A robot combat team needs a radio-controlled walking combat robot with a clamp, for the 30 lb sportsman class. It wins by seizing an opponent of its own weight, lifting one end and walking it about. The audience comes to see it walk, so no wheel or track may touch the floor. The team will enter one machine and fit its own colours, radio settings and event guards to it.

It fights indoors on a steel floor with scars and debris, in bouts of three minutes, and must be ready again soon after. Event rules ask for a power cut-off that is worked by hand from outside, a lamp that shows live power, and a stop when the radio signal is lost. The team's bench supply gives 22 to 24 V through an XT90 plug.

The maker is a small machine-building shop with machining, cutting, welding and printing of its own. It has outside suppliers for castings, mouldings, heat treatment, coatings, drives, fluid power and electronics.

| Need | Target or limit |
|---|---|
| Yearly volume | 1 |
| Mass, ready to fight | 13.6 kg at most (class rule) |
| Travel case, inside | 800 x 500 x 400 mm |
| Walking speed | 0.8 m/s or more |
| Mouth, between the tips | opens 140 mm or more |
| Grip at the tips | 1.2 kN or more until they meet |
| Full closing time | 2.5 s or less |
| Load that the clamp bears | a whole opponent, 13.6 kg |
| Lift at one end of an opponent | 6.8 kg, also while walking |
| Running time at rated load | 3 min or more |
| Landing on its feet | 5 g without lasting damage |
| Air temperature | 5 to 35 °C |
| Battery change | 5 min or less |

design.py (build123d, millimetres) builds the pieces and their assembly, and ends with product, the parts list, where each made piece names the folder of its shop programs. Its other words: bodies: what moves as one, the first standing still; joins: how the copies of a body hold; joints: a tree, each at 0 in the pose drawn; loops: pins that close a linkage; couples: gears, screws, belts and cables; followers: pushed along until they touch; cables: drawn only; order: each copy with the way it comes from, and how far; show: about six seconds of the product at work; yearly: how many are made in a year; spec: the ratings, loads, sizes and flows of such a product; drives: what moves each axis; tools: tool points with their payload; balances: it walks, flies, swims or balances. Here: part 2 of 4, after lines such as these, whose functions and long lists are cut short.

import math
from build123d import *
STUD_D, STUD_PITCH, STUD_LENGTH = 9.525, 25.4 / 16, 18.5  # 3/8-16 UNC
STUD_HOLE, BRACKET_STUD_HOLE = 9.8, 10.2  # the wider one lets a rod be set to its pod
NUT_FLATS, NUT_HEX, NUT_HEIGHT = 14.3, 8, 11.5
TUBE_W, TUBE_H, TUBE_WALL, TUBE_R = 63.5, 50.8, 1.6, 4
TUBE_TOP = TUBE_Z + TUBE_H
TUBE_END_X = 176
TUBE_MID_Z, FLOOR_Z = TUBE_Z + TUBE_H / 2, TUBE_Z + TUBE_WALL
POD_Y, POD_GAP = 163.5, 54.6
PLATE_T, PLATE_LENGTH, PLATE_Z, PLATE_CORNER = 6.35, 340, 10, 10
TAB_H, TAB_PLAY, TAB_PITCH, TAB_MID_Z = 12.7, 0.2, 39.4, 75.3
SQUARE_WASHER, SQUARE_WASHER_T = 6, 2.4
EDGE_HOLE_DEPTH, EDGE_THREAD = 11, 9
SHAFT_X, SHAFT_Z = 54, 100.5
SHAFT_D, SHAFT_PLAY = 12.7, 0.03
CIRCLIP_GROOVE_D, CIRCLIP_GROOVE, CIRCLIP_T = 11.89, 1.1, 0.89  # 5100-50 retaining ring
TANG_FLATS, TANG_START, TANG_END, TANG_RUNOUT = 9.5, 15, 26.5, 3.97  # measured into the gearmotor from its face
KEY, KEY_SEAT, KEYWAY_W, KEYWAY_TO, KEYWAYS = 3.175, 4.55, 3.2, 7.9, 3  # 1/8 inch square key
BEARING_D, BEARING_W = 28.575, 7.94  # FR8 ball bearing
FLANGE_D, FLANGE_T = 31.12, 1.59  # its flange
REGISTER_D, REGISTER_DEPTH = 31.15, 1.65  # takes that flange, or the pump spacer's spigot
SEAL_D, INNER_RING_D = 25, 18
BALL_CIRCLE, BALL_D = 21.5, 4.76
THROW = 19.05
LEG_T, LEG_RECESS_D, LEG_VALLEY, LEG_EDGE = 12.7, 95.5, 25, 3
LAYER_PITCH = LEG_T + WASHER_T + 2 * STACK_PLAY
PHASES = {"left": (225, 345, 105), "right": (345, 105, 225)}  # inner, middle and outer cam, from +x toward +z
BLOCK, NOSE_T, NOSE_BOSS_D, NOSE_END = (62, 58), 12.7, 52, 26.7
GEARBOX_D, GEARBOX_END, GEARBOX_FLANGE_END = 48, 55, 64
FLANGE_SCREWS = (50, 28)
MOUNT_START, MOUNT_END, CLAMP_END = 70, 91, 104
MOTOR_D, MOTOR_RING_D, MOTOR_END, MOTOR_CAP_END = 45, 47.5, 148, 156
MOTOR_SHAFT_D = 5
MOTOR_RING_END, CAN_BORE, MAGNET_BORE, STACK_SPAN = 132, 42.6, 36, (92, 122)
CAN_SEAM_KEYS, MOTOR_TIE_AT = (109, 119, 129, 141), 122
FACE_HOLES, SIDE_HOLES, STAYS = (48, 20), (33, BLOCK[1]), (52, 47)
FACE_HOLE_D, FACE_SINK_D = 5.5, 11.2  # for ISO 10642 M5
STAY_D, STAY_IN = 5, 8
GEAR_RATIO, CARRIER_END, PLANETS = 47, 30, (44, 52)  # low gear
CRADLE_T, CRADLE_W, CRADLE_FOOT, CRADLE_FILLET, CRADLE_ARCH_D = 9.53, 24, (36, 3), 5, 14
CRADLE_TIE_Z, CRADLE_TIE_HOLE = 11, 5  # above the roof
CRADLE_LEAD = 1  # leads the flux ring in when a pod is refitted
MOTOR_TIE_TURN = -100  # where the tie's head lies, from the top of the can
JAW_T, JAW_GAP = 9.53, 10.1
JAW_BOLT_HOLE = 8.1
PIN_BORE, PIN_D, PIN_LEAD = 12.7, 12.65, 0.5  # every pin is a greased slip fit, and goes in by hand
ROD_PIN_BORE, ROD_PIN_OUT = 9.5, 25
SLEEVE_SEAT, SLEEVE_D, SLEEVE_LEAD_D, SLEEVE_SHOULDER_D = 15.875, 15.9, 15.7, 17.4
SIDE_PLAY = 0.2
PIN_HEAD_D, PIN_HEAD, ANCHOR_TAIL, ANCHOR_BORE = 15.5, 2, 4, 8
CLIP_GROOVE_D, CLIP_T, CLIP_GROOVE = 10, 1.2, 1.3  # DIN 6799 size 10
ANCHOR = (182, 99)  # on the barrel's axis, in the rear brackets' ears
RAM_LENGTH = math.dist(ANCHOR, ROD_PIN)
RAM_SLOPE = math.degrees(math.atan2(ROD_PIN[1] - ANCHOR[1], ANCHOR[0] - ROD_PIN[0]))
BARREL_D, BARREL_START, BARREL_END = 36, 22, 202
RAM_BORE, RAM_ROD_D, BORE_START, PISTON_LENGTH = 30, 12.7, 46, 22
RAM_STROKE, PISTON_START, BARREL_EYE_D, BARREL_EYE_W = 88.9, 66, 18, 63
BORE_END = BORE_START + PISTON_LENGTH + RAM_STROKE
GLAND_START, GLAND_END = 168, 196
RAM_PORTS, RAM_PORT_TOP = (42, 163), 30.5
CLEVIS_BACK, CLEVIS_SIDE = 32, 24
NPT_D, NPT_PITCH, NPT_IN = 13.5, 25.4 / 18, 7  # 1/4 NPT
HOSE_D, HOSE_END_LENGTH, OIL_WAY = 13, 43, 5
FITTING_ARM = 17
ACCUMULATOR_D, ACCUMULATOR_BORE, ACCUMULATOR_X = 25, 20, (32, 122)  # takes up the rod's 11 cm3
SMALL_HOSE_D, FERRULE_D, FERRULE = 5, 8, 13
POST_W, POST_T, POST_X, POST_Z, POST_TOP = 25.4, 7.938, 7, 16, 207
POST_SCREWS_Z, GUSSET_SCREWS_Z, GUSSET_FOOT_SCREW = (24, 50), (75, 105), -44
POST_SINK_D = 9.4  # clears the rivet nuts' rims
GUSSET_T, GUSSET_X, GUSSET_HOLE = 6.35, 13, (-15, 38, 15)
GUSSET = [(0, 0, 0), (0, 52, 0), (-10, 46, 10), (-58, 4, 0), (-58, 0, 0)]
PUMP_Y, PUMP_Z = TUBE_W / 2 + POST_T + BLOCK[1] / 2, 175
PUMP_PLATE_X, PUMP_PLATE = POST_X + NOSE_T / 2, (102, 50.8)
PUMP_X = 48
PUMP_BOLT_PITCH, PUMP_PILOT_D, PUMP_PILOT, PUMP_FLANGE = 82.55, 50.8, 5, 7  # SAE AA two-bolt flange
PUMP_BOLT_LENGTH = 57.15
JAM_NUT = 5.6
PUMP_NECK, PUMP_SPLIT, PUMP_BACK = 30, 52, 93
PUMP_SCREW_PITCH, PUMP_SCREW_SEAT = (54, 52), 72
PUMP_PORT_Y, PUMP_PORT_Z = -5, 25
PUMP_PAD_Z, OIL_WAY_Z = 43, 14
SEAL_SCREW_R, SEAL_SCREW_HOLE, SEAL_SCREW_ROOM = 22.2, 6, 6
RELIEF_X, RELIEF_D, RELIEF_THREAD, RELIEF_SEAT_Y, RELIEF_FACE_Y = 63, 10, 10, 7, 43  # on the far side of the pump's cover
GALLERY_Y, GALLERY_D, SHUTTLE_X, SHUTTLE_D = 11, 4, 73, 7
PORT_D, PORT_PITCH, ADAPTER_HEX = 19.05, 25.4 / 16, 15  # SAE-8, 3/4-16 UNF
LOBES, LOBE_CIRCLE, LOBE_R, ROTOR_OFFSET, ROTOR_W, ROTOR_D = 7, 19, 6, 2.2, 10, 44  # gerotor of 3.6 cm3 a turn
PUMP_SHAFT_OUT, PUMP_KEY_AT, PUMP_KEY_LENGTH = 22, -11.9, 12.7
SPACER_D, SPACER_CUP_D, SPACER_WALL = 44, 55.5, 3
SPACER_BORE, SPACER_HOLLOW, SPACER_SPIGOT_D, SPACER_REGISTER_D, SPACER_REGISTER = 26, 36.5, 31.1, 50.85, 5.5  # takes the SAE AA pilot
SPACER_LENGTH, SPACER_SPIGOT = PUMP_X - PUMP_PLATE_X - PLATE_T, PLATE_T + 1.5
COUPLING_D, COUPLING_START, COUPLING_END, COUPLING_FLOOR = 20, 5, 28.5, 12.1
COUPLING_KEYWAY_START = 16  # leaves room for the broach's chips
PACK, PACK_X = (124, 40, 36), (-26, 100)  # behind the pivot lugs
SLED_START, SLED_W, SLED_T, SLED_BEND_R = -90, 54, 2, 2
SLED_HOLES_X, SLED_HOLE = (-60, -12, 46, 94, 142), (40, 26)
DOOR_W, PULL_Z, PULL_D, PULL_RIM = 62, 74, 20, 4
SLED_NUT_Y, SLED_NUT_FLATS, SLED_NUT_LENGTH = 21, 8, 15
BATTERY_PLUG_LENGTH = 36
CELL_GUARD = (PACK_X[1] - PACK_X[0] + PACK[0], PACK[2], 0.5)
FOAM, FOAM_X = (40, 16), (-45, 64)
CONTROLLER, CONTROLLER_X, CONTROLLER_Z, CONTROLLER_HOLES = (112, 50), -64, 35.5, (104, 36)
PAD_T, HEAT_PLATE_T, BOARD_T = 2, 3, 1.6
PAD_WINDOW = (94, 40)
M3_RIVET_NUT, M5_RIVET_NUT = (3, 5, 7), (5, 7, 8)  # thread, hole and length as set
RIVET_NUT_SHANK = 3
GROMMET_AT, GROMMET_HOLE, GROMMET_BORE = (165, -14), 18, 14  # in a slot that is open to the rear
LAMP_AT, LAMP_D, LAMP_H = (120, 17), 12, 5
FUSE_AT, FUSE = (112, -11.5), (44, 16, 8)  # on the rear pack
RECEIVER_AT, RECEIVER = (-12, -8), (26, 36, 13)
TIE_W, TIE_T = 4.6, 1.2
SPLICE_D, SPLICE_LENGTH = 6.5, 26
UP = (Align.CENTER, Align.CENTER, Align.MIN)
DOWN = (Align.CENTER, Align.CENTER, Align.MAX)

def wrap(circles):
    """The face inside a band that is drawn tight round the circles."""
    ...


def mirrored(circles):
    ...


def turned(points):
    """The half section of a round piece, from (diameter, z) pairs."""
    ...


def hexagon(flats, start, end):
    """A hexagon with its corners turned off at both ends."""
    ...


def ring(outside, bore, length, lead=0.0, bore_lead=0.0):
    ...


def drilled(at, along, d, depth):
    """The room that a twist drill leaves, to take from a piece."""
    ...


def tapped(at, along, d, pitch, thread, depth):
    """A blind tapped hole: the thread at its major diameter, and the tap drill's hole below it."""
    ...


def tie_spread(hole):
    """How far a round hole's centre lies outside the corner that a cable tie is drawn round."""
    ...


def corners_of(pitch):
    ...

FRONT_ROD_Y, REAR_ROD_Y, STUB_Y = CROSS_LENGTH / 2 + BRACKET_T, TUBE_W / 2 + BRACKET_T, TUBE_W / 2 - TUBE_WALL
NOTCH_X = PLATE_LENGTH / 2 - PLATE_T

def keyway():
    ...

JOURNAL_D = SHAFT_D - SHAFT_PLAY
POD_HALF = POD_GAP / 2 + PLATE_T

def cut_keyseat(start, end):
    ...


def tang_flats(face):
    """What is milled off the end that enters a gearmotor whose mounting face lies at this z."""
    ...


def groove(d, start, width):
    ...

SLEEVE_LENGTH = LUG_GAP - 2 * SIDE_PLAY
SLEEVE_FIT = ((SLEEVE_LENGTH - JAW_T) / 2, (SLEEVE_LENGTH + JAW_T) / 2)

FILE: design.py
def make_pivot_sleeve():
    """The beak's hub: it is pressed in on the bench, up to its shoulder, and turns on the pivot pin with 47 MPa."""
    start, end = SLEEVE_FIT
    with BuildPart() as part:
        revolve(turned([(PIN_BORE, PIN_LEAD), (PIN_BORE + 2 * PIN_LEAD, 0), (SLEEVE_LEAD_D - PIN_LEAD, 0), (SLEEVE_LEAD_D, PIN_LEAD / 2), (SLEEVE_LEAD_D, start - 1), (SLEEVE_D, start), (SLEEVE_D, end),
                        (SLEEVE_SHOULDER_D, end), (SLEEVE_SHOULDER_D, SLEEVE_LENGTH - PIN_LEAD), (SLEEVE_SHOULDER_D - 2 * PIN_LEAD, SLEEVE_LENGTH), (PIN_BORE + 2 * PIN_LEAD, SLEEVE_LENGTH),
                        (PIN_BORE, SLEEVE_LENGTH - PIN_LEAD)]), Axis.Z)
    return part.part


def make_jaw_bush():
    return ring(PIN_D, JAW_BOLT_HOLE, JAW_GAP, 0.3)


def headed_pin(bore, length, clip_groove):
    """The underside of its head is at z = 0."""
    with BuildPart() as part:
        revolve(turned([(bore, -PIN_HEAD), (PIN_HEAD_D, -PIN_HEAD), (PIN_HEAD_D, 0), (PIN_D, 0), (PIN_D, length - PIN_LEAD), (PIN_D - 2 * PIN_LEAD, length), (bore, length)]), Axis.Z)
        add(groove(*clip_groove), mode=Mode.SUBTRACT)
    return part.part


ROD_PIN_GROOVE = (CIRCLIP_GROOVE_D, CLEVIS_SIDE + SIDE_PLAY, CIRCLIP_GROOVE)  # its head and its circlip
ROD_PIN_LENGTH = CLEVIS_SIDE / 2 + ROD_PIN_OUT


def make_rod_pin():
    return headed_pin(ROD_PIN_BORE, ROD_PIN_LENGTH, ROD_PIN_GROOVE)


ANCHOR_GROOVE = (CLIP_GROOVE_D, 2 * REAR_ROD_Y + 0.8, CLIP_GROOVE)
ANCHOR_END = ANCHOR_GROOVE[1] + ANCHOR_TAIL


def make_anchor_pin():
    return headed_pin(ANCHOR_BORE, ANCHOR_END, ANCHOR_GROOVE)


# ---------------------------------------------------------------- pump mount

POST_HOLES = ([(0, z, 5.5) for z in POST_SCREWS_Z] + [(GUSSET_X + GUSSET_T / 2 - POST_X, z, 3.4) for z in GUSSET_SCREWS_Z]
              + [(0, PUMP_Z + way * SIDE_HOLES[0] / 2, 6.6) for way in (-1, 1)])
GUSSET_HOLES = [((0, z - TUBE_TOP, GUSSET_T / 2), (-1, 0, 0)) for z in GUSSET_SCREWS_Z] + [((GUSSET_FOOT_SCREW, 0, GUSSET_T / 2), (0, 1, 0))]


def make_pump_post():
    """Stands along z, at its true height."""
    with BuildPart() as part:
        with Locations((0, 0, POST_Z)):
            Box(POST_W, POST_T, POST_TOP - POST_Z, align=UP)
        for x, z, d in POST_HOLES:
            with Locations(Plane((x, -POST_T / 2, z), z_dir=(0, -1, 0))):
                if z in POST_SCREWS_Z:
                    CounterSinkHole(d / 2, POST_SINK_D / 2, counter_sink_angle=90)
                else:
                    Hole(d / 2)
    return part.part


def make_post_gusset():
    with BuildPart() as part:
        extrude(wrap(GUSSET), GUSSET_T, dir=(0, 0, 1))
        with Locations(GUSSET_HOLE[:2]):
            Hole(GUSSET_HOLE[2] / 2)
        add([tapped(at, along, 3, 0.5, EDGE_THREAD, EDGE_HOLE_DEPTH) for at, along in GUSSET_HOLES], mode=Mode.SUBTRACT)
    return part.part


def make_pump_plate():
    with BuildPart() as part:
        with BuildSketch():
            RectangleRounded(*PUMP_PLATE, 1)
        extrude(amount=PLATE_T)
        with Locations((0, 0, PLATE_T)):
            CounterSinkHole(REGISTER_D / 2, REGISTER_D / 2 + PIN_LEAD, counter_sink_angle=90)
        with GridLocations(PUMP_BOLT_PITCH, 0, 2, 1):
            Hole(STUD_HOLE / 2)
        with Locations(*[spot + (0, 0, PLATE_T) for spot in corners_of(FACE_HOLES)]):
            CounterSinkHole(FACE_HOLE_D / 2, FACE_SINK_D / 2, counter_sink_angle=90)
    return part.part


SPACER_FLOOR = SPACER_LENGTH - SPACER_REGISTER
SPACER_INSIDE = [(SPACER_REGISTER_D + 2 * PIN_LEAD, SPACER_LENGTH), (SPACER_REGISTER_D, SPACER_LENGTH - PIN_LEAD), (SPACER_REGISTER_D, SPACER_FLOOR), (SPACER_HOLLOW, SPACER_FLOOR),
                 (SPACER_HOLLOW, SPACER_WALL), (SPACER_BORE, SPACER_WALL), (SPACER_BORE, -SPACER_SPIGOT)]
SEAL_SCREWS = [Vector(SEAL_SCREW_R, 0).rotate(Axis.Z, 90 * k) for k in range(4)]


def make_pump_spacer():
    """A bell housing: its spigot enters the gearmotor's register, and its cup takes the pump's pilot and flange. Its shoulder is at z = 0."""
    cup = SPACER_FLOOR - SPACER_WALL
    with BuildPart() as part:
        revolve(turned([(SPACER_SPIGOT_D - 2 * PIN_LEAD, -SPACER_SPIGOT), (SPACER_SPIGOT_D, PIN_LEAD - SPACER_SPIGOT), (SPACER_SPIGOT_D, 0), (SPACER_D, 0), (SPACER_D, cup), (SPACER_CUP_D, cup),
                        (SPACER_CUP_D, SPACER_LENGTH), *SPACER_INSIDE]), Axis.Z)
        add([drilled(at + (0, 0, SPACER_FLOOR), (0, 0, -1), SEAL_SCREW_HOLE, SEAL_SCREW_ROOM) for at in SEAL_SCREWS], mode=Mode.SUBTRACT)
    return part.part


def make_coupling():
    """The gearmotor's face is at z = 0; the pump's shaft enters the far end."""
    with BuildPart() as part:
        revolve(turned([(0, -TANG_END), (JOURNAL_D - 1, -TANG_END), (JOURNAL_D, 0.5 - TANG_END), (JOURNAL_D, COUPLING_START), (COUPLING_D, COUPLING_START), (COUPLING_D, COUPLING_END),
                        (SHAFT_D + 2 * PIN_LEAD, COUPLING_END), (SHAFT_D, COUPLING_END - PIN_LEAD), (SHAFT_D, COUPLING_FLOOR), (0, COUPLING_FLOOR)]), Axis.Z)
        extrude(Pos(0, 0, COUPLING_KEYWAY_START) * keyway(), COUPLING_END, dir=(0, 0, 1), mode=Mode.SUBTRACT)
        add(tang_flats(0), mode=Mode.SUBTRACT)
    return part.part


# ---------------------------------------------------------------- plastic sheet

SLED_END, DOOR_FOOT = TUBE_END_X - SLED_BEND_R, SLED_T + SLED_BEND_R
SLED_NUT_Z = TUBE_TOP + SLED_NUT_FLATS / 2


def sled_floor():
    with BuildSketch() as floor:
        with Locations((SLED_START, 0)):
            Rectangle(SLED_END - SLED_START, SLED_W, align=(Align.MIN, Align.CENTER))
        chamfer(floor.vertices().group_by(Axis.X)[0], 6)
        with Locations(*[(x, 0) for x in SLED_HOLES_X]):
            SlotOverall(*SLED_HOLE, mode=Mode.SUBTRACT)
    return floor.sketch


def sled_door():
    """Drawn across the robot, with its height above the tube's floor as y."""
    pull, screw_z, corner = (0, PULL_Z - FLOOR_Z), SLED_NUT_Z - FLOOR_Z, 6
    half = [(SLED_W / 2, DOOR_FOOT, 0), (SLED_W / 2, DOOR_FOOT + SLED_T, 0), (DOOR_W / 2, DOOR_FOOT + 2 * SLED_T, 0), (DOOR_W / 2 - corner, screw_z, corner)]
    with BuildSketch() as door:
        add(wrap([*half, (*pull, PULL_D / 2 + PULL_RIM), *mirrored(half)]))
        with Locations(pull):
            Circle(PULL_D / 2, mode=Mode.SUBTRACT)
        with Locations((SLED_NUT_Y, screw_z)):
            Circle(2.75, mode=Mode.SUBTRACT)
    return door.sketch


def make_battery_sled():
    """Its tail is bent up into a door that shuts the tube's mouth, with one screw to hold it and a finger hole to pull it by."""
    with BuildPart() as part:
        extrude(sled_floor(), SLED_T, dir=(0, 0, 1))
        revolve(part.faces().sort_by(Axis.X)[-1], Axis((SLED_END, 0, DOOR_FOOT), (0, -1, 0)), 90)
        extrude(Plane.YZ.offset(TUBE_END_X) * sled_door(), SLED_T, dir=(1, 0, 0))
    return part.part


def make_cell_guard():
    """Lies along both packs, between the cells and the rivet nuts in the tube's flank."""
    with BuildPart() as part:
        with BuildSketch():
            RectangleRounded(*CELL_GUARD[:2], 3)
        extrude(amount=CELL_GUARD[2])
    return part.part


def controller_sheet(thickness, hole=3.4):
    with BuildPart() as part:
        with BuildSketch():
            RectangleRounded(*CONTROLLER, 3)
        extrude(amount=thickness)
        with GridLocations(*CONTROLLER_HOLES, 2, 2):
            Hole(hole / 2)
    return part.part


def make_controller_pad():
    with BuildPart() as part:
        add(controller_sheet(PAD_T, M3_RIVET_NUT[1] + 1.5))
        with BuildSketch():
            RectangleRounded(*PAD_WINDOW, 3)
        extrude(amount=PAD_T, mode=Mode.SUBTRACT)
    return part.part


CRADLE_DROP = SHAFT_Z - TUBE_TOP
CRADLE_TIE_SPOT = Vector(CRADLE_W / 2, CRADLE_TIE_Z - CRADLE_DROP, CRADLE_T / 2)

def make_motor_cradle():
    """Built about the motor's axis. It carries the tail of a walking gearmotor, whose nose is screwed to the pod plate; the motor's tie passes through it."""
    with BuildPart() as part:
        with BuildSketch() as side:
            with Locations((0, -CRADLE_DROP)):
                Rectangle(CRADLE_W, CRADLE_DROP, align=(Align.CENTER, Align.MIN))
                Rectangle(*CRADLE_FOOT, align=(Align.CENTER, Align.MIN))
                Circle(CRADLE_ARCH_D / 2, mode=Mode.SUBTRACT)
            fillet(side.vertices().group_by(Axis.Y)[-2].sort_by(Axis.X)[1:3], CRADLE_FILLET)
        extrude(amount=CRADLE_T)
        with Locations((0, 0, CRADLE_T)):
            CounterSinkHole(MOTOR_RING_D / 2, MOTOR_RING_D / 2 + CRADLE_LEAD, counter_sink_angle=90)
        with Locations(Plane(CRADLE_TIE_SPOT, z_dir=(1, 0, 0))):
            Hole(CRADLE_TIE_HOLE / 2)
    return part.part


# ---------------------------------------------------------------- bought: gearmotor, with its output along +z

def make_gearmotor_nose():
    with BuildPart() as part:
        with BuildSketch():
            RectangleRounded(*BLOCK, 4)
        extrude(amount=-NOSE_T)
        Cylinder(NOSE_BOSS_D / 2, NOSE_END, align=DOWN)
        with Locations((0, 0, -NOSE_END)):
            Cylinder(19.5, NOSE_END - NOSE_T - 1, align=UP, mode=Mode.SUBTRACT)
            with GridLocations(0, NOSE_BOSS_D, 1, 2):
                Box(14, 8, 16, mode=Mode.SUBTRACT)
        CounterBoreHole(INNER_RING_D / 2 + 0.5, REGISTER_D / 2, REGISTER_DEPTH)
        with GridLocations(*FACE_HOLES, 2, 2):
            Cylinder(2.5, NOSE_T - 1, align=DOWN, mode=Mode.SUBTRACT)
        with Locations((0, 0, -NOSE_T)), GridLocations(*STAYS, 2, 2):
            Cylinder(STAY_D / 2, STAY_IN + 2, align=UP, mode=Mode.SUBTRACT)
        with Locations(*[Plane((spot.X, spot.Y, -NOSE_T / 2), z_dir=(0, spot.Y, 0)) for spot in corners_of(SIDE_HOLES)]):
            Cylinder(3, 11, align=DOWN, mode=Mode.SUBTRACT)
    return part.part


def make_gearbox_case():
    """Its ring gears and its first two stages are left off."""
    with BuildPart() as part:
        revolve(turned([(39, -NOSE_END), (GEARBOX_D, -NOSE_END), (GEARBOX_D, -GEARBOX_END), (36.6, -GEARBOX_END), (36.6, -CARRIER_END - 0.2), (39, -CARRIER_END - 0.2)]), Axis.Z)
        revolve(Rot(0, 0, 62) * turned([(GEARBOX_D - 2, -30), (NOSE_BOSS_D, -30), (NOSE_BOSS_D, -52), (GEARBOX_D - 2, -52)]), Axis.Z, 56)  # gear selector, locked in low
        with Locations((0, 0, -41)), PolarLocations(GEARBOX_D / 2 - 0.5, 8, 22.5):
            Box(4, 5, 18)
    return part.part


def make_gearbox_flange():
    with BuildPart() as part:
        with BuildSketch(Plane.XY.offset(-GEARBOX_END)):
            RectangleRounded(58, 40, 4)
            RectangleRounded(45, 53, 4)
        extrude(amount=GEARBOX_END - GEARBOX_FLANGE_END)
        with Locations((0, 0, -GEARBOX_FLANGE_END)):
            Cylinder(GEARBOX_D / 2, MOUNT_START - GEARBOX_FLANGE_END, align=DOWN)
            Hole(19)
        with Locations((0, 0, -GEARBOX_END)), GridLocations(*FLANGE_SCREWS, 2, 2):  # the heads of the case's screws
            add(screw(3, 1, 5.6, 2.4, 2.5, "cap"))
    return part.part


def make_motor_mount():
    with BuildPart() as part:
        with BuildSketch(Plane.XY.offset(-MOUNT_START)):
            RectangleRounded(*BLOCK, 4)
        extrude(amount=MOUNT_START - MOUNT_END)
        with BuildSketch(Plane.XY.offset(-MOUNT_END)):
            RectangleRounded(43, 54, 2)
            Circle(26)
        extrude(amount=MOUNT_END - CLAMP_END)
        with Locations((0, 0, -MOUNT_END)):
            Hole(MOTOR_D / 2)
            with GridLocations(*STAYS, 2, 2):
                Hole(STAY_D / 2)
        with Locations((0, 0, -MOUNT_END)):  # the clamp's slit
            Box(1.2, BLOCK[1], CLAMP_END - MOUNT_END, align=(Align.CENTER, Align.MIN, Align.MAX), mode=Mode.SUBTRACT)
        with Locations(*[Plane((spot.X, spot.Y, -(MOUNT_START + MOUNT_END) / 2), z_dir=(0, spot.Y, 0)) for spot in corners_of(SIDE_HOLES)]):
            Cylinder(3, 9, align=DOWN, mode=Mode.SUBTRACT)
    return part.part


def make_gearmotor_stay():
    with BuildPart() as part:
        revolve(turned([(0, STAY_IN - NOSE_T), (STAY_D, STAY_IN - NOSE_T), (STAY_D, -MOUNT_END), (8.5, -MOUNT_END), (8.5, -MOUNT_END - STAY_D), (0, -MOUNT_END - STAY_D)]), Axis.Z)
        with BuildSketch(Plane.XY.offset(-MOUNT_END - STAY_D)):
            RegularPolygon(2.3, 6)
        extrude(amount=3, mode=Mode.SUBTRACT)
    return part.part


def can_seam():
    """The jigsaw joint along which the can and its flux ring are rolled shut; it lies toward +y."""
    with BuildSketch(Plane.XZ) as seam:
        for grow, mode in ((0.2, Mode.ADD), (-0.2, Mode.SUBTRACT)):
            with Locations((grow, -CLAMP_END)):
                Rectangle(12, MOTOR_END - CLAMP_END, align=(Align.MAX, Align.MAX), mode=mode)
            with Locations(*[(2, -z) for z in CAN_SEAM_KEYS]):
                Circle(3 + grow, mode=mode)
        Rectangle(14, 4 * MOTOR_END, mode=Mode.INTERSECT)
    skin = [(MOTOR_RING_D - 0.6, -CLAMP_END), (MOTOR_RING_D + 1, -CLAMP_END), (MOTOR_RING_D + 1, -MOTOR_END), (MOTOR_D - 0.6, -MOTOR_END), (MOTOR_D - 0.6, -MOTOR_RING_END), (MOTOR_RING_D - 0.6, -MOTOR_RING_END)]
    with BuildPart() as part:
        extrude(seam.sketch, MOTOR_D, dir=(0, 1, 0))
        revolve(turned(skin), Axis.Z, mode=Mode.INTERSECT)
    return part.part


def make_motor_can():
    """The can with its flux ring, two magnets and front bush."""
    front, bush = -MOUNT_START, MOTOR_SHAFT_D + 0.06
    magnet = turned([(d, -z) for d, z in zip((MAGNET_BORE, CAN_BORE + 1, CAN_BORE + 1, MAGNET_BORE), (STACK_SPAN[0],) * 2 + (STACK_SPAN[1],) * 2)])
    with BuildPart() as part:
        revolve(turned([(bush, front), (MOTOR_D, front), (MOTOR_D, -CLAMP_END), (MOTOR_RING_D, -CLAMP_END), (MOTOR_RING_D, -MOTOR_RING_END), (MOTOR_D, -MOTOR_RING_END), (MOTOR_D, -MOTOR_END),
                        (CAN_BORE, -MOTOR_END), (CAN_BORE, front - 1.2), (11, front - 1.2), (11, front - 6), (bush, front - 6)]), Axis.Z)
        for start in (35, 215):
            revolve(Rot(0, 0, start) * magnet, Axis.Z, 110)
        add(can_seam(), mode=Mode.SUBTRACT)
        with Locations((0, 0, -139)), PolarLocations(MOTOR_D / 2, 2):  # cooling slots beside the fan
            with Locations((0, -8, 0), (0, 0, 0), (0, 8, 0)):
                Box(12, 4, 9, mode=Mode.SUBTRACT)
        with Locations((0, 0, -MOTOR_END)), PolarLocations(MOTOR_D / 2, 4, 45):  # the slits of the tabs that are crimped over the end cap
            with GridLocations(0, 5, 1, 2):
                Box(6, 0.8, 6, mode=Mode.SUBTRACT)
    return part.part


def make_motor_end_cap():
    """The brush holder, with the rear bush and the timing pin."""
    bush = MOTOR_SHAFT_D + 0.06
    with BuildPart() as part:
        revolve(turned([(bush, -MOTOR_END - 4), (10, -MOTOR_END - 4), (10, 1.2 - MOTOR_CAP_END), (37, 1.2 - MOTOR_CAP_END), (37, -MOTOR_END - 2.5), (CAN_BORE, -MOTOR_END - 1), (CAN_BORE, -MOTOR_END),
                        (MOTOR_D, -MOTOR_END), (MOTOR_D, -MOTOR_CAP_END), (16, -MOTOR_CAP_END), (14, -MOTOR_CAP_END - 4), (bush, -MOTOR_CAP_END - 4)]), Axis.Z)
        with Locations((0, 0, -MOTOR_CAP_END)):
            with PolarLocations(10.5, 6):
                Box(8, 1.5, 3, align=DOWN)
            with PolarLocations(MOTOR_D / 2, 8, 22.5):
                Box(6, 4, 10, mode=Mode.SUBTRACT)
            with Locations((0, -13)):
                Cylinder(1.5, 12, align=DOWN)
    return part.part


def make_motor_armature():
    d, (start, end) = MOTOR_SHAFT_D, STACK_SPAN
    with BuildPart() as part:
        revolve(turned([(0, -PLANETS[0]), (11.4, -PLANETS[0]), (11.4, -PLANETS[1]), (d, -PLANETS[1]), (d, -76.2), (8, -76.2), (8, -79), (d, -79), (d, 3 - start), (20, 3 - start), (20, -start),
                        (MAGNET_BORE - 1, -start), (MAGNET_BORE - 1, -end), (20, -end), (20, -end - 3), (d, -end - 3), (d, -136), (34, -136), (34, -136.4), (10, -136.4), (10, -MOTOR_END - 3.8),
                        (d, -MOTOR_END - 3.8), (d, -MOTOR_CAP_END - 3), (0, -MOTOR_CAP_END - 3)]), Axis.Z)
        with Locations((0, 0, -start)), PolarLocations(11.8, 5):
            Cylinder(5.2, end - start, align=DOWN, mode=Mode.SUBTRACT)
            Box(8, 2, end - start, align=(Align.MIN, Align.CENTER, Align.MAX), mode=Mode.SUBTRACT)
    return part.part


def make_gearbox_carrier():
    """The output carrier with its planets, drawn to their pitch circles, and the socket for a tang."""
    with BuildPart() as part:
        revolve(turned([(0, -TANG_START - 0.2), (20, -TANG_START - 0.2), (20, 2 - CARRIER_END), (38, 2 - CARRIER_END), (38, -CARRIER_END), (0, -CARRIER_END)]), Axis.Z)
        with PolarLocations(12, 4):
            with Locations((0, 0, -CARRIER_END)):
                Cylinder(2, PLANETS[0] - CARRIER_END, align=DOWN)
            with Locations((0, 0, -PLANETS[0])):
                Cylinder(6, PLANETS[1] - PLANETS[0], align=DOWN)
        with BuildSketch(Plane.XY.offset(-TANG_END - 0.2)):
            Circle(SHAFT_D / 2 + 0.02)
            Rectangle(TANG_FLATS + 0.1, 2 * SHAFT_D, mode=Mode.INTERSECT)
        extrude(amount=TANG_END, mode=Mode.SUBTRACT)
    return part.part


WRAP_R, WRAP_T, WRAP_ANGLE, WRAP_START, WRAP_END = NOSE_BOSS_D / 2, 0.5, 170, 14, 54


def make_gearbox_wrap():
    """A white strip over the pump gearbox's selector slot."""
    with BuildPart() as part:
        revolve(turned([(2 * WRAP_R, 0), (2 * (WRAP_R + WRAP_T), 0), (2 * (WRAP_R + WRAP_T), WRAP_END - WRAP_START), (2 * WRAP_R, WRAP_END - WRAP_START)]), Axis.Z, WRAP_ANGLE)
    return part.part


# ---------------------------------------------------------------- bought: pump, along +x from its flange's face

PUMP_SCREWS = corners_of(PUMP_SCREW_PITCH)
ROTOR_X = PUMP_SPLIT - ROTOR_W - 0.1
RELIEF_PORTS = [Plane((RELIEF_X, RELIEF_FACE_Y, way * OIL_WAY_Z), z_dir=(0, 1, 0)).location for way in (1, -1)]
GALLERY_PORT = (RELIEF_X, GALLERY_Y, -PUMP_PAD_Z)


def make_pump_body():
    ear = PUMP_BOLT_PITCH / 2 - 3
    with BuildPart() as part:
        extrude(Plane.YZ * wrap([(0, 0, 33), (0, ear, 12), (0, 0, 33), (0, -ear, 12)]), PUMP_FLANGE, dir=(1, 0, 0))
        with BuildSketch(Plane.YZ):
            with GridLocations(0, PUMP_BOLT_PITCH + 20, 1, 2):
                SlotCenterToCenter(20, 10.3, rotation=90)
        extrude(amount=PUMP_FLANGE, mode=Mode.SUBTRACT)
        with BuildSketch(Plane.YZ):
            Circle(PUMP_PILOT_D / 2)
        extrude(amount=-PUMP_PILOT)
        with BuildSketch(Plane.YZ.offset(PUMP_FLANGE)) as neck:
            Circle(26)
            with PolarLocations(24, 4, 45):
                Circle(6.5)
            with GridLocations(56, 0, 2, 1):
                Circle(7)
        extrude(amount=PUMP_NECK - PUMP_FLANGE)
        with BuildSketch(Plane.YZ.offset(PUMP_FLANGE + 9)):  # the ribs that hold the check valves
            RectangleRounded(22, 78, 4)
        extrude(amount=PUMP_NECK - PUMP_FLANGE - 9)
        extrude(pump_section(PUMP_NECK), PUMP_SPLIT - PUMP_NECK, dir=(1, 0, 0))
        with Locations((25, 0, 39)):  # check valve plug
            Cylinder(7, 2, mode=Mode.SUBTRACT)
            Cylinder(2, 6, mode=Mode.SUBTRACT)
        with Locations(*[Plane((-PUMP_PILOT, at.X, at.Y), z_dir=(-1, 0, 0)) for at in SEAL_SCREWS]):  # the screws of the seal's retainer
            add(screw(3, 1, 5.5, 3, 2.5, "cap"))
        with Locations(Plane.YZ):
            Hole(SHAFT_D / 2 + 0.02)
            with Locations(*PUMP_SCREWS):
                Hole(4)
        with BuildSketch(Plane.YZ.offset(PUMP_SPLIT)):
            with Locations((ROTOR_OFFSET, 0)):
                Circle(ROTOR_D / 2 + 0.04)
        extrude(amount=-ROTOR_W - 0.2, mode=Mode.SUBTRACT)
    return part.part


def pump_section(x):
    with BuildSketch(Plane.YZ.offset(x)) as section:
        Circle(38)
        with Locations(*PUMP_SCREWS):
            Circle(8.5)
        with GridLocations(70, 0, 2, 1):
            Circle(8)
        fillet(section.vertices(), 3)
    return section.sketch


def make_pump_cover():
    """Both relief valves and the shuttle valve open into one gallery, which leads down to the accumulator's port."""
    with BuildPart() as part:
        extrude(pump_section(PUMP_SPLIT), PUMP_SCREW_SEAT - PUMP_SPLIT, dir=(1, 0, 0))
        with BuildSketch(Plane.YZ.offset(PUMP_SCREW_SEAT)):
            Circle(29)
            with GridLocations(48, 0, 2, 1):
                Circle(12)
        extrude(amount=12)
        with BuildSketch(Plane.YZ.offset(PUMP_SCREW_SEAT)):
            with Locations((PUMP_PORT_Y, 0)), GridLocations(0, 2 * PUMP_PORT_Z, 1, 2):
                Circle(14.5)
        extrude(amount=PUMP_BACK - PUMP_SCREW_SEAT)
        extrude(Pos(0, 0, -PUMP_PAD_Z) * wrap([(PUMP_SPLIT + 2, 16, 2), (PUMP_SPLIT + 2, -16, 2), (70, 0, 18)]), 2 * PUMP_PAD_Z, dir=(0, 0, 1))  # pads for side ports
        with Locations((70, 0, PUMP_PAD_Z)):
            Cylinder(12.5, 6, mode=Mode.SUBTRACT)
        with Locations(GALLERY_PORT):
            Cylinder(10, 12, align=UP)
        with Locations(*RELIEF_PORTS):
            Cylinder(RELIEF_D / 2 + 3, 12, align=DOWN)
            Cylinder(RELIEF_D / 2, RELIEF_FACE_Y - RELIEF_SEAT_Y, align=DOWN, mode=Mode.SUBTRACT)
            Cylinder(GALLERY_D / 2, RELIEF_FACE_Y, align=DOWN, mode=Mode.SUBTRACT)
        with Locations(GALLERY_PORT):
            Cylinder(NPT_D / 2, NPT_IN + 2, align=UP, mode=Mode.SUBTRACT)
            Cylinder(GALLERY_D / 2, PUMP_PAD_Z + OIL_WAY_Z, align=UP, mode=Mode.SUBTRACT)
        with Locations((SHUTTLE_X, 0, 0)):
            Cylinder(SHUTTLE_D / 2, 2 * OIL_WAY_Z, mode=Mode.SUBTRACT)
        for start, end in (((SHUTTLE_X, 0), (SHUTTLE_X, GALLERY_Y + 1)), ((RELIEF_X, GALLERY_Y), (SHUTTLE_X, GALLERY_Y))):
            with Locations(Plane(start, z_dir=Vector(end) - Vector(start))):
                Cylinder(GALLERY_D / 2 - 0.5, math.dist(start, end), align=UP, mode=Mode.SUBTRACT)
        with Locations(Plane.YZ), Locations(*PUMP_SCREWS):
            Hole(4)
        with Locations(Plane.YZ.offset(PUMP_SPLIT)):
            Cylinder(SHAFT_D / 2 + 0.02, 14, align=UP, mode=Mode.SUBTRACT)
            with GridLocations(0, 2 * OIL_WAY_Z, 1, 2):  # oil ways from the gerotor to the ports
                Cylinder(4, 26, align=UP, mode=Mode.SUBTRACT)
        with Locations(Plane.YZ.offset(PUMP_BACK)), Locations((PUMP_PORT_Y, 0)), GridLocations(0, 2 * PUMP_PORT_Z, 1, 2):
            Cylinder(PORT_D / 2, 19, align=DOWN, mode=Mode.SUBTRACT)
    return part.part


def make_relief_valve():
    """A cartridge that opens at 90 bar, and passes the pump's 2 l/min at 100 bar. Its poppet and spring are left off."""
    seat, outlet = RELIEF_SEAT_Y - RELIEF_FACE_Y, GALLERY_Y - RELIEF_FACE_Y
    with BuildPart() as part:
        add(hexagon(13, 0, 5))
        revolve(turned([(2.5, seat), (RELIEF_D, seat), (RELIEF_D, outlet - 2), (8, outlet - 2), (8, outlet + 2), (RELIEF_D, outlet + 2), (RELIEF_D, 0), (0, 0), (0, -4), (6, -4), (6, outlet - 2), (2.5, outlet - 2)]), Axis.Z)
        with Locations(Plane.XZ * Pos(0, outlet)):
            Cylinder(1.25, RELIEF_D, mode=Mode.SUBTRACT)
    return part.part


def make_shuttle_valve():
    """It shuts the side that is under pressure, and leaves the other open to the accumulator; at rest both are open. Its two balls are left off."""
    with BuildPart() as part:
        with Locations((0, 0, -10)):
            add(ring(SHUTTLE_D, 3, 20))
        with Locations(Plane.XZ):
            Cylinder(1.25, SHUTTLE_D, mode=Mode.SUBTRACT)
    return part.part


def make_pump_screw():
    with BuildPart() as part:
        Cylinder(4, PUMP_SCREW_SEAT - PUMP_NECK - 2, align=DOWN)
        Cylinder(6, 2, align=UP)
        with BuildSketch():
            for turn in (0, 30):
                RegularPolygon(5.4, 6, rotation=turn)
        extrude(amount=7)
    return part.part


def make_pump_shaft():
    """The keyed shaft with the inner gerotor, along +z."""
    points = []
    for k in range(12 * (LOBES - 1)):
        t = 2 * math.pi * k / (12 * (LOBES - 1))
        path = Vector(LOBE_CIRCLE * math.cos(t) + ROTOR_OFFSET * math.cos(LOBES * t), LOBE_CIRCLE * math.sin(t) + ROTOR_OFFSET * math.sin(LOBES * t))
        normal = Vector(LOBE_CIRCLE * math.cos(t) + LOBES * ROTOR_OFFSET * math.cos(LOBES * t), LOBE_CIRCLE * math.sin(t) + LOBES * ROTOR_OFFSET * math.sin(LOBES * t))
        points.append(path - normal.normalized() * (LOBE_R + 0.2))
    with BuildPart() as part:
        with Locations((0, 0, -PUMP_SHAFT_OUT)):
            Cylinder(JOURNAL_D / 2, PUMP_SHAFT_OUT + PUMP_SPLIT + 13, align=UP)
        chamfer(part.edges().filter_by(GeomType.CIRCLE), PIN_LEAD)
        with BuildSketch(Plane.XY.offset(ROTOR_X)):
            with BuildLine():
                Spline(*points, periodic=True)
            make_face()
        extrude(amount=ROTOR_W)
        add(cut_keyseat(PUMP_KEY_AT - PUMP_KEY_LENGTH / 2, PUMP_KEY_AT + PUMP_KEY_LENGTH / 2), mode=Mode.SUBTRACT)
    return part.part


def make_pump_outer_rotor():
    with BuildPart() as part:
        with BuildSketch(Plane.XY.offset(ROTOR_X)):
            Circle(ROTOR_D / 2)
            Circle(LOBE_CIRCLE - LOBE_R + 2 * ROTOR_OFFSET + 0.2, mode=Mode.SUBTRACT)
            with PolarLocations(LOBE_CIRCLE, LOBES):
                Circle(LOBE_R)
            Circle(ROTOR_D / 2, mode=Mode.INTERSECT)
        extrude(amount=ROTOR_W)
    return part.part


# ---------------------------------------------------------------- bought: cylinder, along -x from its anchor pin, and fittings

FORWARD = Plane((0, 0, 0), x_dir=(0, 1, 0), z_dir=(-1, 0, 0))
ROD_TIP = RAM_LENGTH - CLEVIS_BACK - 18


def make_cylinder_barrel():
    """Drawn tube, with the cap, the eye and both ports welded on; the piston stops on the shoulder ahead of the cap's port."""
    with BuildPart() as part:
        revolve(FORWARD * turned([(0, 6), (14, 6), (18, BARREL_START - 4), (BARREL_D - 6, BARREL_START), (BARREL_D, BARREL_START + 4), (BARREL_D, BARREL_END - 1), (BARREL_D - 2, BARREL_END), (0, BARREL_END)]), Axis.X)
        with Locations(Plane.XZ):
            Cylinder(BARREL_EYE_D / 2, BARREL_EYE_W)
            Hole(PIN_BORE / 2)
        with Locations(*[(-x, 0, RAM_PORT_TOP) for x in RAM_PORTS]):
            Cylinder(10, RAM_PORT_TOP - RAM_BORE / 2 + 3, align=DOWN)
        seams = part.edges().filter_by(GeomType.BSPLINE).filter_by(lambda edge: edge.center().X < -BARREL_START - 4)
        fillet(seams, 2.5)
        revolve(FORWARD * turned([(0, BARREL_START + 1), (RAM_BORE - 6, BARREL_START + 5), (RAM_BORE - 1.5, BARREL_START + 8), (RAM_BORE - 1.5, BORE_START), (RAM_BORE, BORE_START), (RAM_BORE, GLAND_END),
                                  (RAM_BORE + 1, GLAND_END), (RAM_BORE + 1, BARREL_END), (0, BARREL_END)]), Axis.X, mode=Mode.SUBTRACT)
        with Locations(*[(-x, 0, RAM_PORT_TOP) for x in RAM_PORTS]):
            Cylinder(NPT_D / 2, NPT_IN + 4, align=DOWN, mode=Mode.SUBTRACT)
            Cylinder(OIL_WAY / 2, RAM_PORT_TOP, align=DOWN, mode=Mode.SUBTRACT)
    return part.part


def make_cylinder_gland():
    """With the wiper on its face, and the nose on which the piston stops."""
    bore = RAM_ROD_D + 0.06
    with BuildPart() as part:
        revolve(FORWARD * turned([(bore, BORE_END), (20, BORE_END), (20, GLAND_START), (RAM_BORE, GLAND_START), (RAM_BORE, GLAND_END), (27, GLAND_END), (26, GLAND_END - 1.5), (22, GLAND_END - 1.5),
                                  (21, GLAND_END), (19, GLAND_END + 3), (bore, GLAND_END + 3)]), Axis.X)
    return part.part


def make_cylinder_piston():
    d, end = RAM_BORE - 0.06, PISTON_START + PISTON_LENGTH
    grooves = [point for z in (PISTON_START + 4, end - 7) for point in ((d, z), (d - 1, z), (d - 1, z + 3), (d, z + 3))]
    with BuildPart() as part:
        revolve(FORWARD * turned([(10, PISTON_START), (d, PISTON_START), *grooves, (d, end), (10, end)]), Axis.X)
    return part.part


def make_cylinder_rod():
    shoulder = PISTON_START + PISTON_LENGTH
    with BuildPart() as part:
        revolve(FORWARD * turned([(0, PISTON_START), (10, PISTON_START), (10, shoulder), (RAM_ROD_D, shoulder), (RAM_ROD_D, ROD_TIP), (0, ROD_TIP)]), Axis.X)
    return part.part


def make_cylinder_clevis():
    """With the painted end of the rod; built about the rod pin."""
    with BuildPart() as part:
        with BuildSketch(Plane.XZ):
            with Locations(((CLEVIS_BACK - 13) / 2, 0)):
                RectangleRounded(CLEVIS_BACK + 13, CLEVIS_SIDE, 5)
        extrude(amount=CLEVIS_SIDE / 2, both=True)
        fillet(part.edges().filter_by(Plane.XZ), 2)
        with Locations((-15, 0, 0)):
            Box(15 + CLEVIS_BACK - 7, JAW_GAP, 2 * CLEVIS_SIDE, align=(Align.MIN, Align.CENTER, Align.CENTER), mode=Mode.SUBTRACT)
        with Locations(Plane.XZ):
            Hole(PIN_BORE / 2)
        with Locations(Plane.YZ.offset(CLEVIS_BACK)):
            Cone(9, RAM_ROD_D / 2, 4, align=UP)
            Cylinder(RAM_ROD_D / 2, 18, align=UP)
    return part.part


def make_hose_end():
    """A crimped end with a male 1/4 NPT thread; the port's face is at z = 0."""
    with BuildPart() as part:
        revolve(turned([(0, -NPT_IN), (NPT_D, -NPT_IN), (NPT_D, 14), (16, 15), (18.5, 17), (18.5, HOSE_END_LENGTH - 1), (17, HOSE_END_LENGTH), (0, HOSE_END_LENGTH)]), Axis.Z)
        add(hexagon(17.5, 7, 14))
        with Locations((0, 0, 18)), PolarLocations(10.2, 8):  # flats from the crimping dies
            Box(3, 8, HOSE_END_LENGTH, align=UP, mode=Mode.SUBTRACT)
        Hole(OIL_WAY / 2 + 1)
        with Locations((0, 0, HOSE_END_LENGTH)):
            Cylinder(HOSE_D / 2 + 0.3, 26, align=DOWN, mode=Mode.SUBTRACT)
    return part.part


def make_port_adapter():
    with BuildPart() as part:
        add(hexagon(22.2, 0, ADAPTER_HEX))
        Cylinder(PORT_D / 2, 11, align=DOWN)
        Hole(5)
        with Locations((0, 0, ADAPTER_HEX)):
            Cylinder(NPT_D / 2, NPT_IN + 4, align=DOWN, mode=Mode.SUBTRACT)
    return part.part


FITTING_WAYS = [(0, 1, 0), (0, 0, 1), (0, -1, 0), (0, 0, -1)]  # cylinder, pump, fill plug, charging valve


def make_cross_fitting():
    with BuildPart() as part:
        Box(16.5, 17, 16.5)
        for way in FITTING_WAYS:
            with Locations(Plane(Vector(way) * FITTING_ARM, z_dir=way)):
                Cylinder(7.8, 10, align=DOWN)
                add(hexagon(17.5, -6, 0))
                Cylinder(NPT_D / 2, NPT_IN + 2, align=DOWN, mode=Mode.SUBTRACT)
        with Locations(Plane.XZ):
            Hole(OIL_WAY / 2 + 1)
        Hole(OIL_WAY / 2)
    return part.part


def make_fill_plug():
    with BuildPart() as part:
        with Locations((0, 0, -NPT_IN)):
            Cylinder(NPT_D / 2, NPT_IN + 2, align=UP)
        with BuildSketch(Plane.XY.offset(2)):
            RegularPolygon(3.67, 6)
        extrude(amount=-5, mode=Mode.SUBTRACT)
    return part.part


def make_charging_valve():
    """The port's face is at z = 0. A check valve under a cap, through which a hand pump fills the accumulator."""
    with BuildPart() as part:
        revolve(turned([(6, -NPT_IN), (NPT_D, -NPT_IN), (NPT_D, 4), (7.7, 4), (7.7, 11), (10, 11), (10, 20), (0, 20), (0, 18), (6, 18)]), Axis.Z)
        add(hexagon(14.3, 3, 7))
        Cylinder(3, 18, align=UP, mode=Mode.SUBTRACT)
    return part.part


def make_small_hose_end():
    """The port's face is at z = 0."""
    with BuildPart() as part:
        revolve(turned([(0, -NPT_IN), (NPT_D, -NPT_IN), (NPT_D, 4), (FERRULE_D, 4), (FERRULE_D, 7 + FERRULE), (0, 7 + FERRULE)]), Axis.Z)
        add(hexagon(14.3, 3, 7))
        Hole(1)
        with Locations((0, 0, 7 + FERRULE)):
            Cylinder(SMALL_HOSE_D / 2 + 0.1, FERRULE - 2, align=DOWN, mode=Mode.SUBTRACT)
    return part.part


ACCUMULATOR_LENGTH = ACCUMULATOR_X[1] - ACCUMULATOR_X[0]


def make_accumulator():
    """Its gas valve is at z = 0, and its hose is crimped into the far end. Its piston is left off."""
    end = ACCUMULATOR_LENGTH
    with BuildPart() as part:
        revolve(turned([(0, -9), (9, -9), (9, 0), (ACCUMULATOR_D - 2, 0), (ACCUMULATOR_D, 1), (ACCUMULATOR_D, end - 1), (ACCUMULATOR_D - 2, end), (FERRULE_D, end), (FERRULE_D, end + FERRULE),
                        (SMALL_HOSE_D + 0.2, end + FERRULE), (SMALL_HOSE_D + 0.2, end + 2), (2, end + 2), (2, end - 2.5), (ACCUMULATOR_BORE, end - 2.5), (ACCUMULATOR_BORE, 2.5), (0, 2.5)]), Axis.Z)
    return part.part


# ---------------------------------------------------------------- bought: electrics

CAPACITORS = [(x, y) for x in (-41, 41) for y in (-6, 6)]
BOARD_TOP = PAD_T + HEAT_PLATE_T + BOARD_T


def make_controller_heat_plate():
    return controller_sheet(HEAT_PLATE_T)


def make_controller_board():
    """Two H-bridges, their bulk capacitors, the processor, two current-limit trimmers and the servo header."""
    with BuildPart() as part:
        add(controller_sheet(BOARD_T))
        with Locations((0, 0, BOARD_T)):
            with Locations(*CAPACITORS):
                Cylinder(5, 20, align=UP)
            with GridLocations(13, 24, 4, 2):
                Box(10, 9, 4.4, align=UP)
            Box(9, 9, 1.5, align=UP)
            with GridLocations(32, 0, 2, 1):
                Box(6, 6, 5, align=UP)
            with Locations((0, 21.5)):
                Box(20, 5, 3, align=UP)
    return part.part


def make_battery_half():
    with BuildPart() as part:
        Box(*PACK, align=UP)
        fillet(part.edges(), 3)
    return part.part


def make_foam_pad():
    """As squeezed between a battery half and the tube's roof."""
    with BuildPart() as part:
        Box(*FOAM, TUBE_H - 2 * TUBE_WALL - SLED_T - PACK[2], align=UP)
    return part.part


def make_receiver():
    with BuildPart() as part:
        Box(*RECEIVER, align=UP)
        fillet(part.edges().filter_by(Axis.Z), 2)
        with Locations((0, -RECEIVER[1] / 2 + 5, RECEIVER[2])):  # servo sockets
            Box(20, 8, 8, mode=Mode.SUBTRACT)
    return part.part


def make_fuse_holder():
    with BuildPart() as part:
        Box(*FUSE, align=UP)
        chamfer(part.edges().group_by(Axis.Z)[-1], 2)
    return part.part


def make_lamp():
    with BuildPart() as part:
        revolve(turned([(0, 0), (LAMP_D, 0), (LAMP_D, 2.5), (8, 2.5), (5, LAMP_H), (0, LAMP_H)]), Axis.Z)
    return part.part


def make_grommet():
    with BuildPart() as part:
        revolve(turned([(GROMMET_BORE, 1.5), (GROMMET_HOLE + 4, 1.5), (GROMMET_HOLE + 4, 0), (GROMMET_HOLE, 0), (GROMMET_HOLE, -TUBE_WALL), (GROMMET_HOLE + 4, -TUBE_WALL), (GROMMET_HOLE + 4, -TUBE_WALL - 1.5), (GROMMET_BORE, -TUBE_WALL - 1.5)]), Axis.Z)
    return part.part


XT60, XT90 = (15.6, 8.2, 24, 7.2), (21, 10.3, 21, 11)  # width, thickness, length and pitch of the poles
SLEEVE, XT90_SLEEVE, XT90_NOSE, XT90_SHROUD = 13, 8, 9, 1


def xt_body(size):
    """Lies along z about its middle; two bevelled corners key it."""
    with BuildPart() as part:
        Box(*size[:3])
        chamfer(part.edges().filter_by(Axis.Z).group_by(Axis.X)[0], size[1] / 3)
    return part.part


def make_xt60_pair():
    """Plug and socket mated, with the shrink sleeves over their solder cups."""
    with BuildPart() as part:
        add(xt_body(XT60))
        with GridLocations(0, XT60[1], 1, 2), Locations((1, 0, 8), (1, 0, -8)):
            Box(9, 1.4, 5, mode=Mode.SUBTRACT)
        with Locations((0, 0, -4)):  # the seam between plug and socket
            Box(2 * XT60[0], 2 * XT60[1], 0.4, mode=Mode.SUBTRACT)
            add(xt_body((XT60[0] - 0.8, XT60[1] - 0.8, 0.4)))
        with GridLocations(XT60[3], 0, 2, 1):
            Cylinder(2.8, XT60[2] + 2 * SLEEVE)
    return part.part


def xt90_nose(play=0.0):
    return xt_body((XT90[0] - 2 * XT90_SHROUD + play, XT90[1] - 2 * XT90_SHROUD + play, XT90_NOSE))


def make_xt90_socket():
    """Its nose, toward +z, enters a plug's shroud; shrink sleeves cover its solder cups."""
    with BuildPart() as part:
        with Locations((0, 0, -XT90_NOSE / 2)):
            add(xt_body((*XT90[:2], XT90[2] - XT90_NOSE)))
            with GridLocations(0, XT90[1], 1, 2), Locations((1, 0, 0)):
                Box(13, 1, 6, mode=Mode.SUBTRACT)
        with Locations((0, 0, (XT90[2] - XT90_NOSE) / 2)):
            add(xt90_nose())
        with GridLocations(XT90[3], 0, 2, 1):
            with Locations((0, 0, XT90[2] / 2)):
                Cylinder(3.2, 11, align=DOWN, mode=Mode.SUBTRACT)
            with Locations((0, 0, -XT90[2] / 2)):
                Cylinder(3.3, XT90_SLEEVE, align=DOWN)
    return part.part


def make_battery_plug():
    """An XT90 plug and socket, mated."""
    return xt_body((*XT90[:2], BATTERY_PLUG_LENGTH))


def make_power_link():
    """An XT90 plug with its two pins bridged inside the grip."""
    with BuildPart() as part:
        with Locations((0, 0, 3 - XT90_NOSE / 2 + 0.15)):
            add(xt_body((*XT90[:2], 6 + XT90_NOSE - 0.3)))
        with Locations((0, 0, -XT90_NOSE / 2)):
            add(xt90_nose(0.2), mode=Mode.SUBTRACT)
        with GridLocations(XT90[3], 0, 2, 1):
            Cylinder(3.2, 10, align=DOWN)
    return part.part


def make_splice():
    with BuildPart() as part:
        Cylinder(SPLICE_D / 2, SPLICE_LENGTH)
        fillet(part.edges().filter_by(GeomType.CIRCLE), 1)
    return part.part


def cable_tie(circles, tail=0.0):
    """A tie drawn tight round these circles in the xy plane, with its head, and what is left of its tail, on the +y side of the first."""
    x, y, r = circles[0]
    with BuildPart() as part:
        with BuildSketch():
            for grow, mode in ((TIE_T, Mode.ADD), (0, Mode.SUBTRACT)):
                if len(circles) > 1:
                    add(wrap([(u, v, radius + grow) for u, v, radius in circles]), mode=mode)
                else:
                    Circle(r + grow, mode=mode)
        extrude(amount=TIE_W / 2, both=True)
        with Locations((x, y + r + 2.7)):
            Box(6, 5, 6.5)
            if tail:
                Box(tail, TIE_T, TIE_W, align=(Align.MIN, Align.CENTER, Align.CENTER))
    return part.part

# ---------------------------------------------------------------- bought: standard parts

def screw(d, length, head_d, head_h, key, form):
    head = {"cap": [(d, 0), (head_d, 0), (head_d, head_h * 0.9), (head_d - head_h * 0.2, head_h), (0, head_h)],
            "button": [(d, 0), (head_d, 0), (head_d, head_h * 0.15), (head_d * 0.85, head_h * 0.6), (head_d * 0.5, head_h), (0, head_h)],
            "countersunk": [(d, -head_h), (head_d, 0), (0, 0)]}[form]
    with BuildPart() as part:
        revolve(turned([(0, -length), (d - 0.8, -length), (d, 0.4 - length), *head]), Axis.Z)
        with BuildSketch(Plane.XY.offset(head[-1][1])):
            RegularPolygon(key / 2, 6, major_radius=False)
        extrude(amount=-head_h * 0.6, mode=Mode.SUBTRACT)
    return part.part


def locknut(d, flats, hex_h, height):
    with BuildPart() as part:
        add(hexagon(flats, 0, hex_h))
        revolve(turned([(0, hex_h), (flats - 0.6, hex_h), (flats - 0.6, height - 1), (flats - 2.4, height), (0, height)]), Axis.Z)
        Hole(d / 2)
    return part.part


def make_jam_nut():
    with BuildPart() as part:
        add(hexagon(NUT_FLATS, 0, JAM_NUT))
        Hole(STUD_D / 2)
    return part.part


def make_sled_nut():
    with BuildPart() as part:
        add(hexagon(SLED_NUT_FLATS, 0, SLED_NUT_LENGTH))
        Hole(2.5)
    return part.part


def rivet_nut(d, hole, length):
    """Its rim lies on z = 0. The fold that setting raises behind the wall is left off."""
    with BuildPart() as part:
        revolve(turned([(d + 0.4, 0.5), (hole + 1, 0.5), (hole + 1, 0), (hole, 0), (hole, -length), (d, -length), (d, -RIVET_NUT_SHANK), (d + 0.4, -RIVET_NUT_SHANK)]), Axis.Z)
    return part.part


def make_circlip():
    with BuildPart() as part:
        with BuildSketch():
            with Locations((-0.4, 0)):
                Circle(7.25)
            with Locations((6.7, 0)), GridLocations(0, 4, 1, 2):
                Circle(1.5)
                Circle(0.6, mode=Mode.SUBTRACT)
            Circle(CIRCLIP_GROOVE_D / 2, mode=Mode.SUBTRACT)
            Rectangle(SHAFT_D, 1.4, align=(Align.MIN, Align.CENTER), mode=Mode.SUBTRACT)
        extrude(amount=CIRCLIP_T)
    return part.part


def make_pump_bolt():
    with BuildPart() as part:
        add(hexagon(NUT_FLATS, 0, 6))
        revolve(turned([(0, 0), (STUD_D, 0), (STUD_D, 1 - PUMP_BOLT_LENGTH), (STUD_D - 2, -PUMP_BOLT_LENGTH), (0, -PUMP_BOLT_LENGTH)]), Axis.Z)
    return part.part


def make_square_washer():
    with BuildPart() as part:
        Box(SQUARE_WASHER, SQUARE_WASHER, SQUARE_WASHER_T, align=UP)
        Hole(1.6)
    return part.part


def make_e_clip():
    with BuildPart() as part:
        add(ring(20, CLIP_GROOVE_D, CLIP_T))
        Box(20, 8.3, 2 * CLIP_T, align=(Align.MIN, Align.CENTER, Align.CENTER), mode=Mode.SUBTRACT)
    return part.part


def key(length):
    with BuildPart() as part:
        with BuildSketch(Plane((KEY_SEAT, 0, 0), x_dir=(0, 0, 1), z_dir=(1, 0, 0))):
            SlotOverall(length, KEY)
        extrude(amount=KEY)
    return part.part


def ball_track(play=0.0):
    return Solid.make_torus(BALL_CIRCLE / 2, BALL_D / 2 + play, Plane.XY.offset(BEARING_W / 2))


def make_bearing_outer_ring():
    """Its flange is at z = 0."""
    with BuildPart() as part:
        add([ring(BEARING_D, SEAL_D, BEARING_W, 0.3), ring(FLANGE_D, SEAL_D, FLANGE_T)])
        add(ball_track(), mode=Mode.SUBTRACT)
    return part.part


def make_bearing_seals():
    with BuildPart() as part:
        with Locations((0, 0, 0.4)):
            add(ring(SEAL_D, INNER_RING_D + 0.1, BEARING_W - 0.8))
        add(ball_track())
    return part.part


def make_bearing_inner_ring():
    with BuildPart() as part:
        add(ring(INNER_RING_D, SHAFT_D, BEARING_W))
        add(ball_track(0.03), mode=Mode.SUBTRACT)
    return part.part


# ---------------------------------------------------------------- places

def across(x, y, z, turn=0.0):
    """Lays a piece's xy plane upright along the robot, with its z toward -y."""
    return Pos(x, y, z) * Rot(90, 0, turn)


def aim(at, way, side=None):
    """Points a piece's z this way, with its x as near to side as it can be."""
    way = Vector(way).normalized()
    return (Plane(at, x_dir=Vector(side) - way * way.dot(Vector(side)), z_dir=way) if side else Plane(at, z_dir=way)).location


def spot(place, x=0.0, y=0.0, z=0.0):
    return (place * Pos(x, y, z)).position


def way_of(place, x=0.0, y=0.0, z=1.0):
    return spot(place, x, y, z) - place.position


FLIP = Rot(180, 0, 0)
SIDES = {"left": -1, "right": 1}
PODS = {"left": Pos(0, -POD_Y, 0), "right": Pos(0, POD_Y, 0) * Rot(0, 0, 180)}  # one assembly, turned end for end
TURNS = {"left": PHASES["left"], "right": [180 - phase for phase in PHASES["right"]]}
SHAFTS = [(side, PODS[side] * across(x, 0, SHAFT_Z, TURNS[side][0])) for side in SIDES for x in (SHAFT_X, -SHAFT_X)]  # driver, then idler
INNER_BEARINGS = [Pos(0, 0, -POD_HALF - FLANGE_T), Pos(0, 0, FLANGE_T - POD_GAP / 2) * FLIP]  # the driver's flange lies in its gearmotor; all others face the legs
BEARINGS = [shaft * place for n, (_, shaft) in enumerate(SHAFTS) for place in (INNER_BEARINGS[n % 2], Pos(0, 0, POD_GAP / 2 - FLANGE_T))]
LIP_WAYS = {"left": (-1, 1, 1), "right": (-1, -1, 1)}  # the inner cam has its lip inboard and the outer one outboard, so that no leg can run off toward a plate
CAMS = [shaft * Pos(0, 0, (k - 1) * LAYER_PITCH) * Rot(0, 0, turn - TURNS[side][0]) * (FLIP if LIP_WAYS[side][k] > 0 else Pos()) * Pos(0, 0, -LEG_T / 2)
        for side, shaft in SHAFTS for k, turn in enumerate(TURNS[side])]
LEGS = [aim((THROW * math.cos(math.radians(phase)), way * (POD_Y + (k - 1) * LAYER_PITCH), SHAFT_Z + THROW * math.sin(math.radians(phase))), (0, way * lip, 0), (-way * lip, 0, 0)) * Pos(0, 0, -LEG_T / 2)
        for side, way in SIDES.items() for k, (phase, lip) in enumerate(zip(PHASES[side], LIP_WAYS[side]))]
END_PLATES = [PODS[side] * aim((way * NOTCH_X, 0, TAB_MID_Z), (way, 0, 0), (0, -1, 0)) for side, way in (("left", -1), ("left", 1), ("right", -1))]  # the right pod is open at the front
INNER_PLATES = [pod * across(0, POD_HALF, PLATE_Z) for pod in PODS.values()]
PUMP_MOTOR = aim((PUMP_PLATE_X, PUMP_Y, PUMP_Z), (1, 0, 0), (0, 0, 1))
MOTORS = [*(pod * across(SHAFT_X, POD_HALF, SHAFT_Z) for pod in PODS.values()), PUMP_MOTOR]
MOTOR_TAILS = [motor * Pos(0, 0, -MOTOR_TIE_AT) for motor in MOTORS[:2]]
CAN_TIE = [(0, 0, MOTOR_RING_D / 2 + 0.02)]
CRADLE_TIE_CORNERS = [Vector(way * CRADLE_W / 2, CRADLE_TIE_SPOT.Y + tie_spread(CRADLE_TIE_HOLE)).rotate(Axis.Z, -MOTOR_TIE_TURN) for way in (-1, 1)]
MOTOR_TIE = CAN_TIE + [(corner.X, corner.Y, 0.02) for corner in CRADLE_TIE_CORNERS]
END_CAPS = [motor * Rot(0, 0, turn) for motor, turn in zip(MOTORS, (180, 150, -90))]
CARRIERS = [*(shaft * Pos(0, 0, -POD_HALF) for _, shaft in SHAFTS[::2]), PUMP_MOTOR]
PUMP = Pos(PUMP_X, PUMP_Y, PUMP_Z)
PUMP_SHAFT = aim(PUMP.position, (1, 0, 0), (0, 1, 0))
PUMP_PORTS = [PUMP * aim((PUMP_BACK, PUMP_PORT_Y, way * PUMP_PORT_Z), (1, 0, 0), (0, 1, 0)) for way in (1, -1)]
RAM = Pos(ANCHOR[0], 0, ANCHOR[1]) * Rot(0, RAM_SLOPE, 0)
FITTING = Pos(133, -103, 125) * Rot(0, 0, 21) * Rot(0, 46, 45)
FITTING_PORTS = [FITTING * aim(Vector(way) * FITTING_ARM, way) for way in FITTING_WAYS]
HOSE_ENDS = [*(RAM * Pos(-x, 0, RAM_PORT_TOP) for x in RAM_PORTS), *(port * Pos(0, 0, ADAPTER_HEX) for port in PUMP_PORTS), *FITTING_PORTS[:2]]
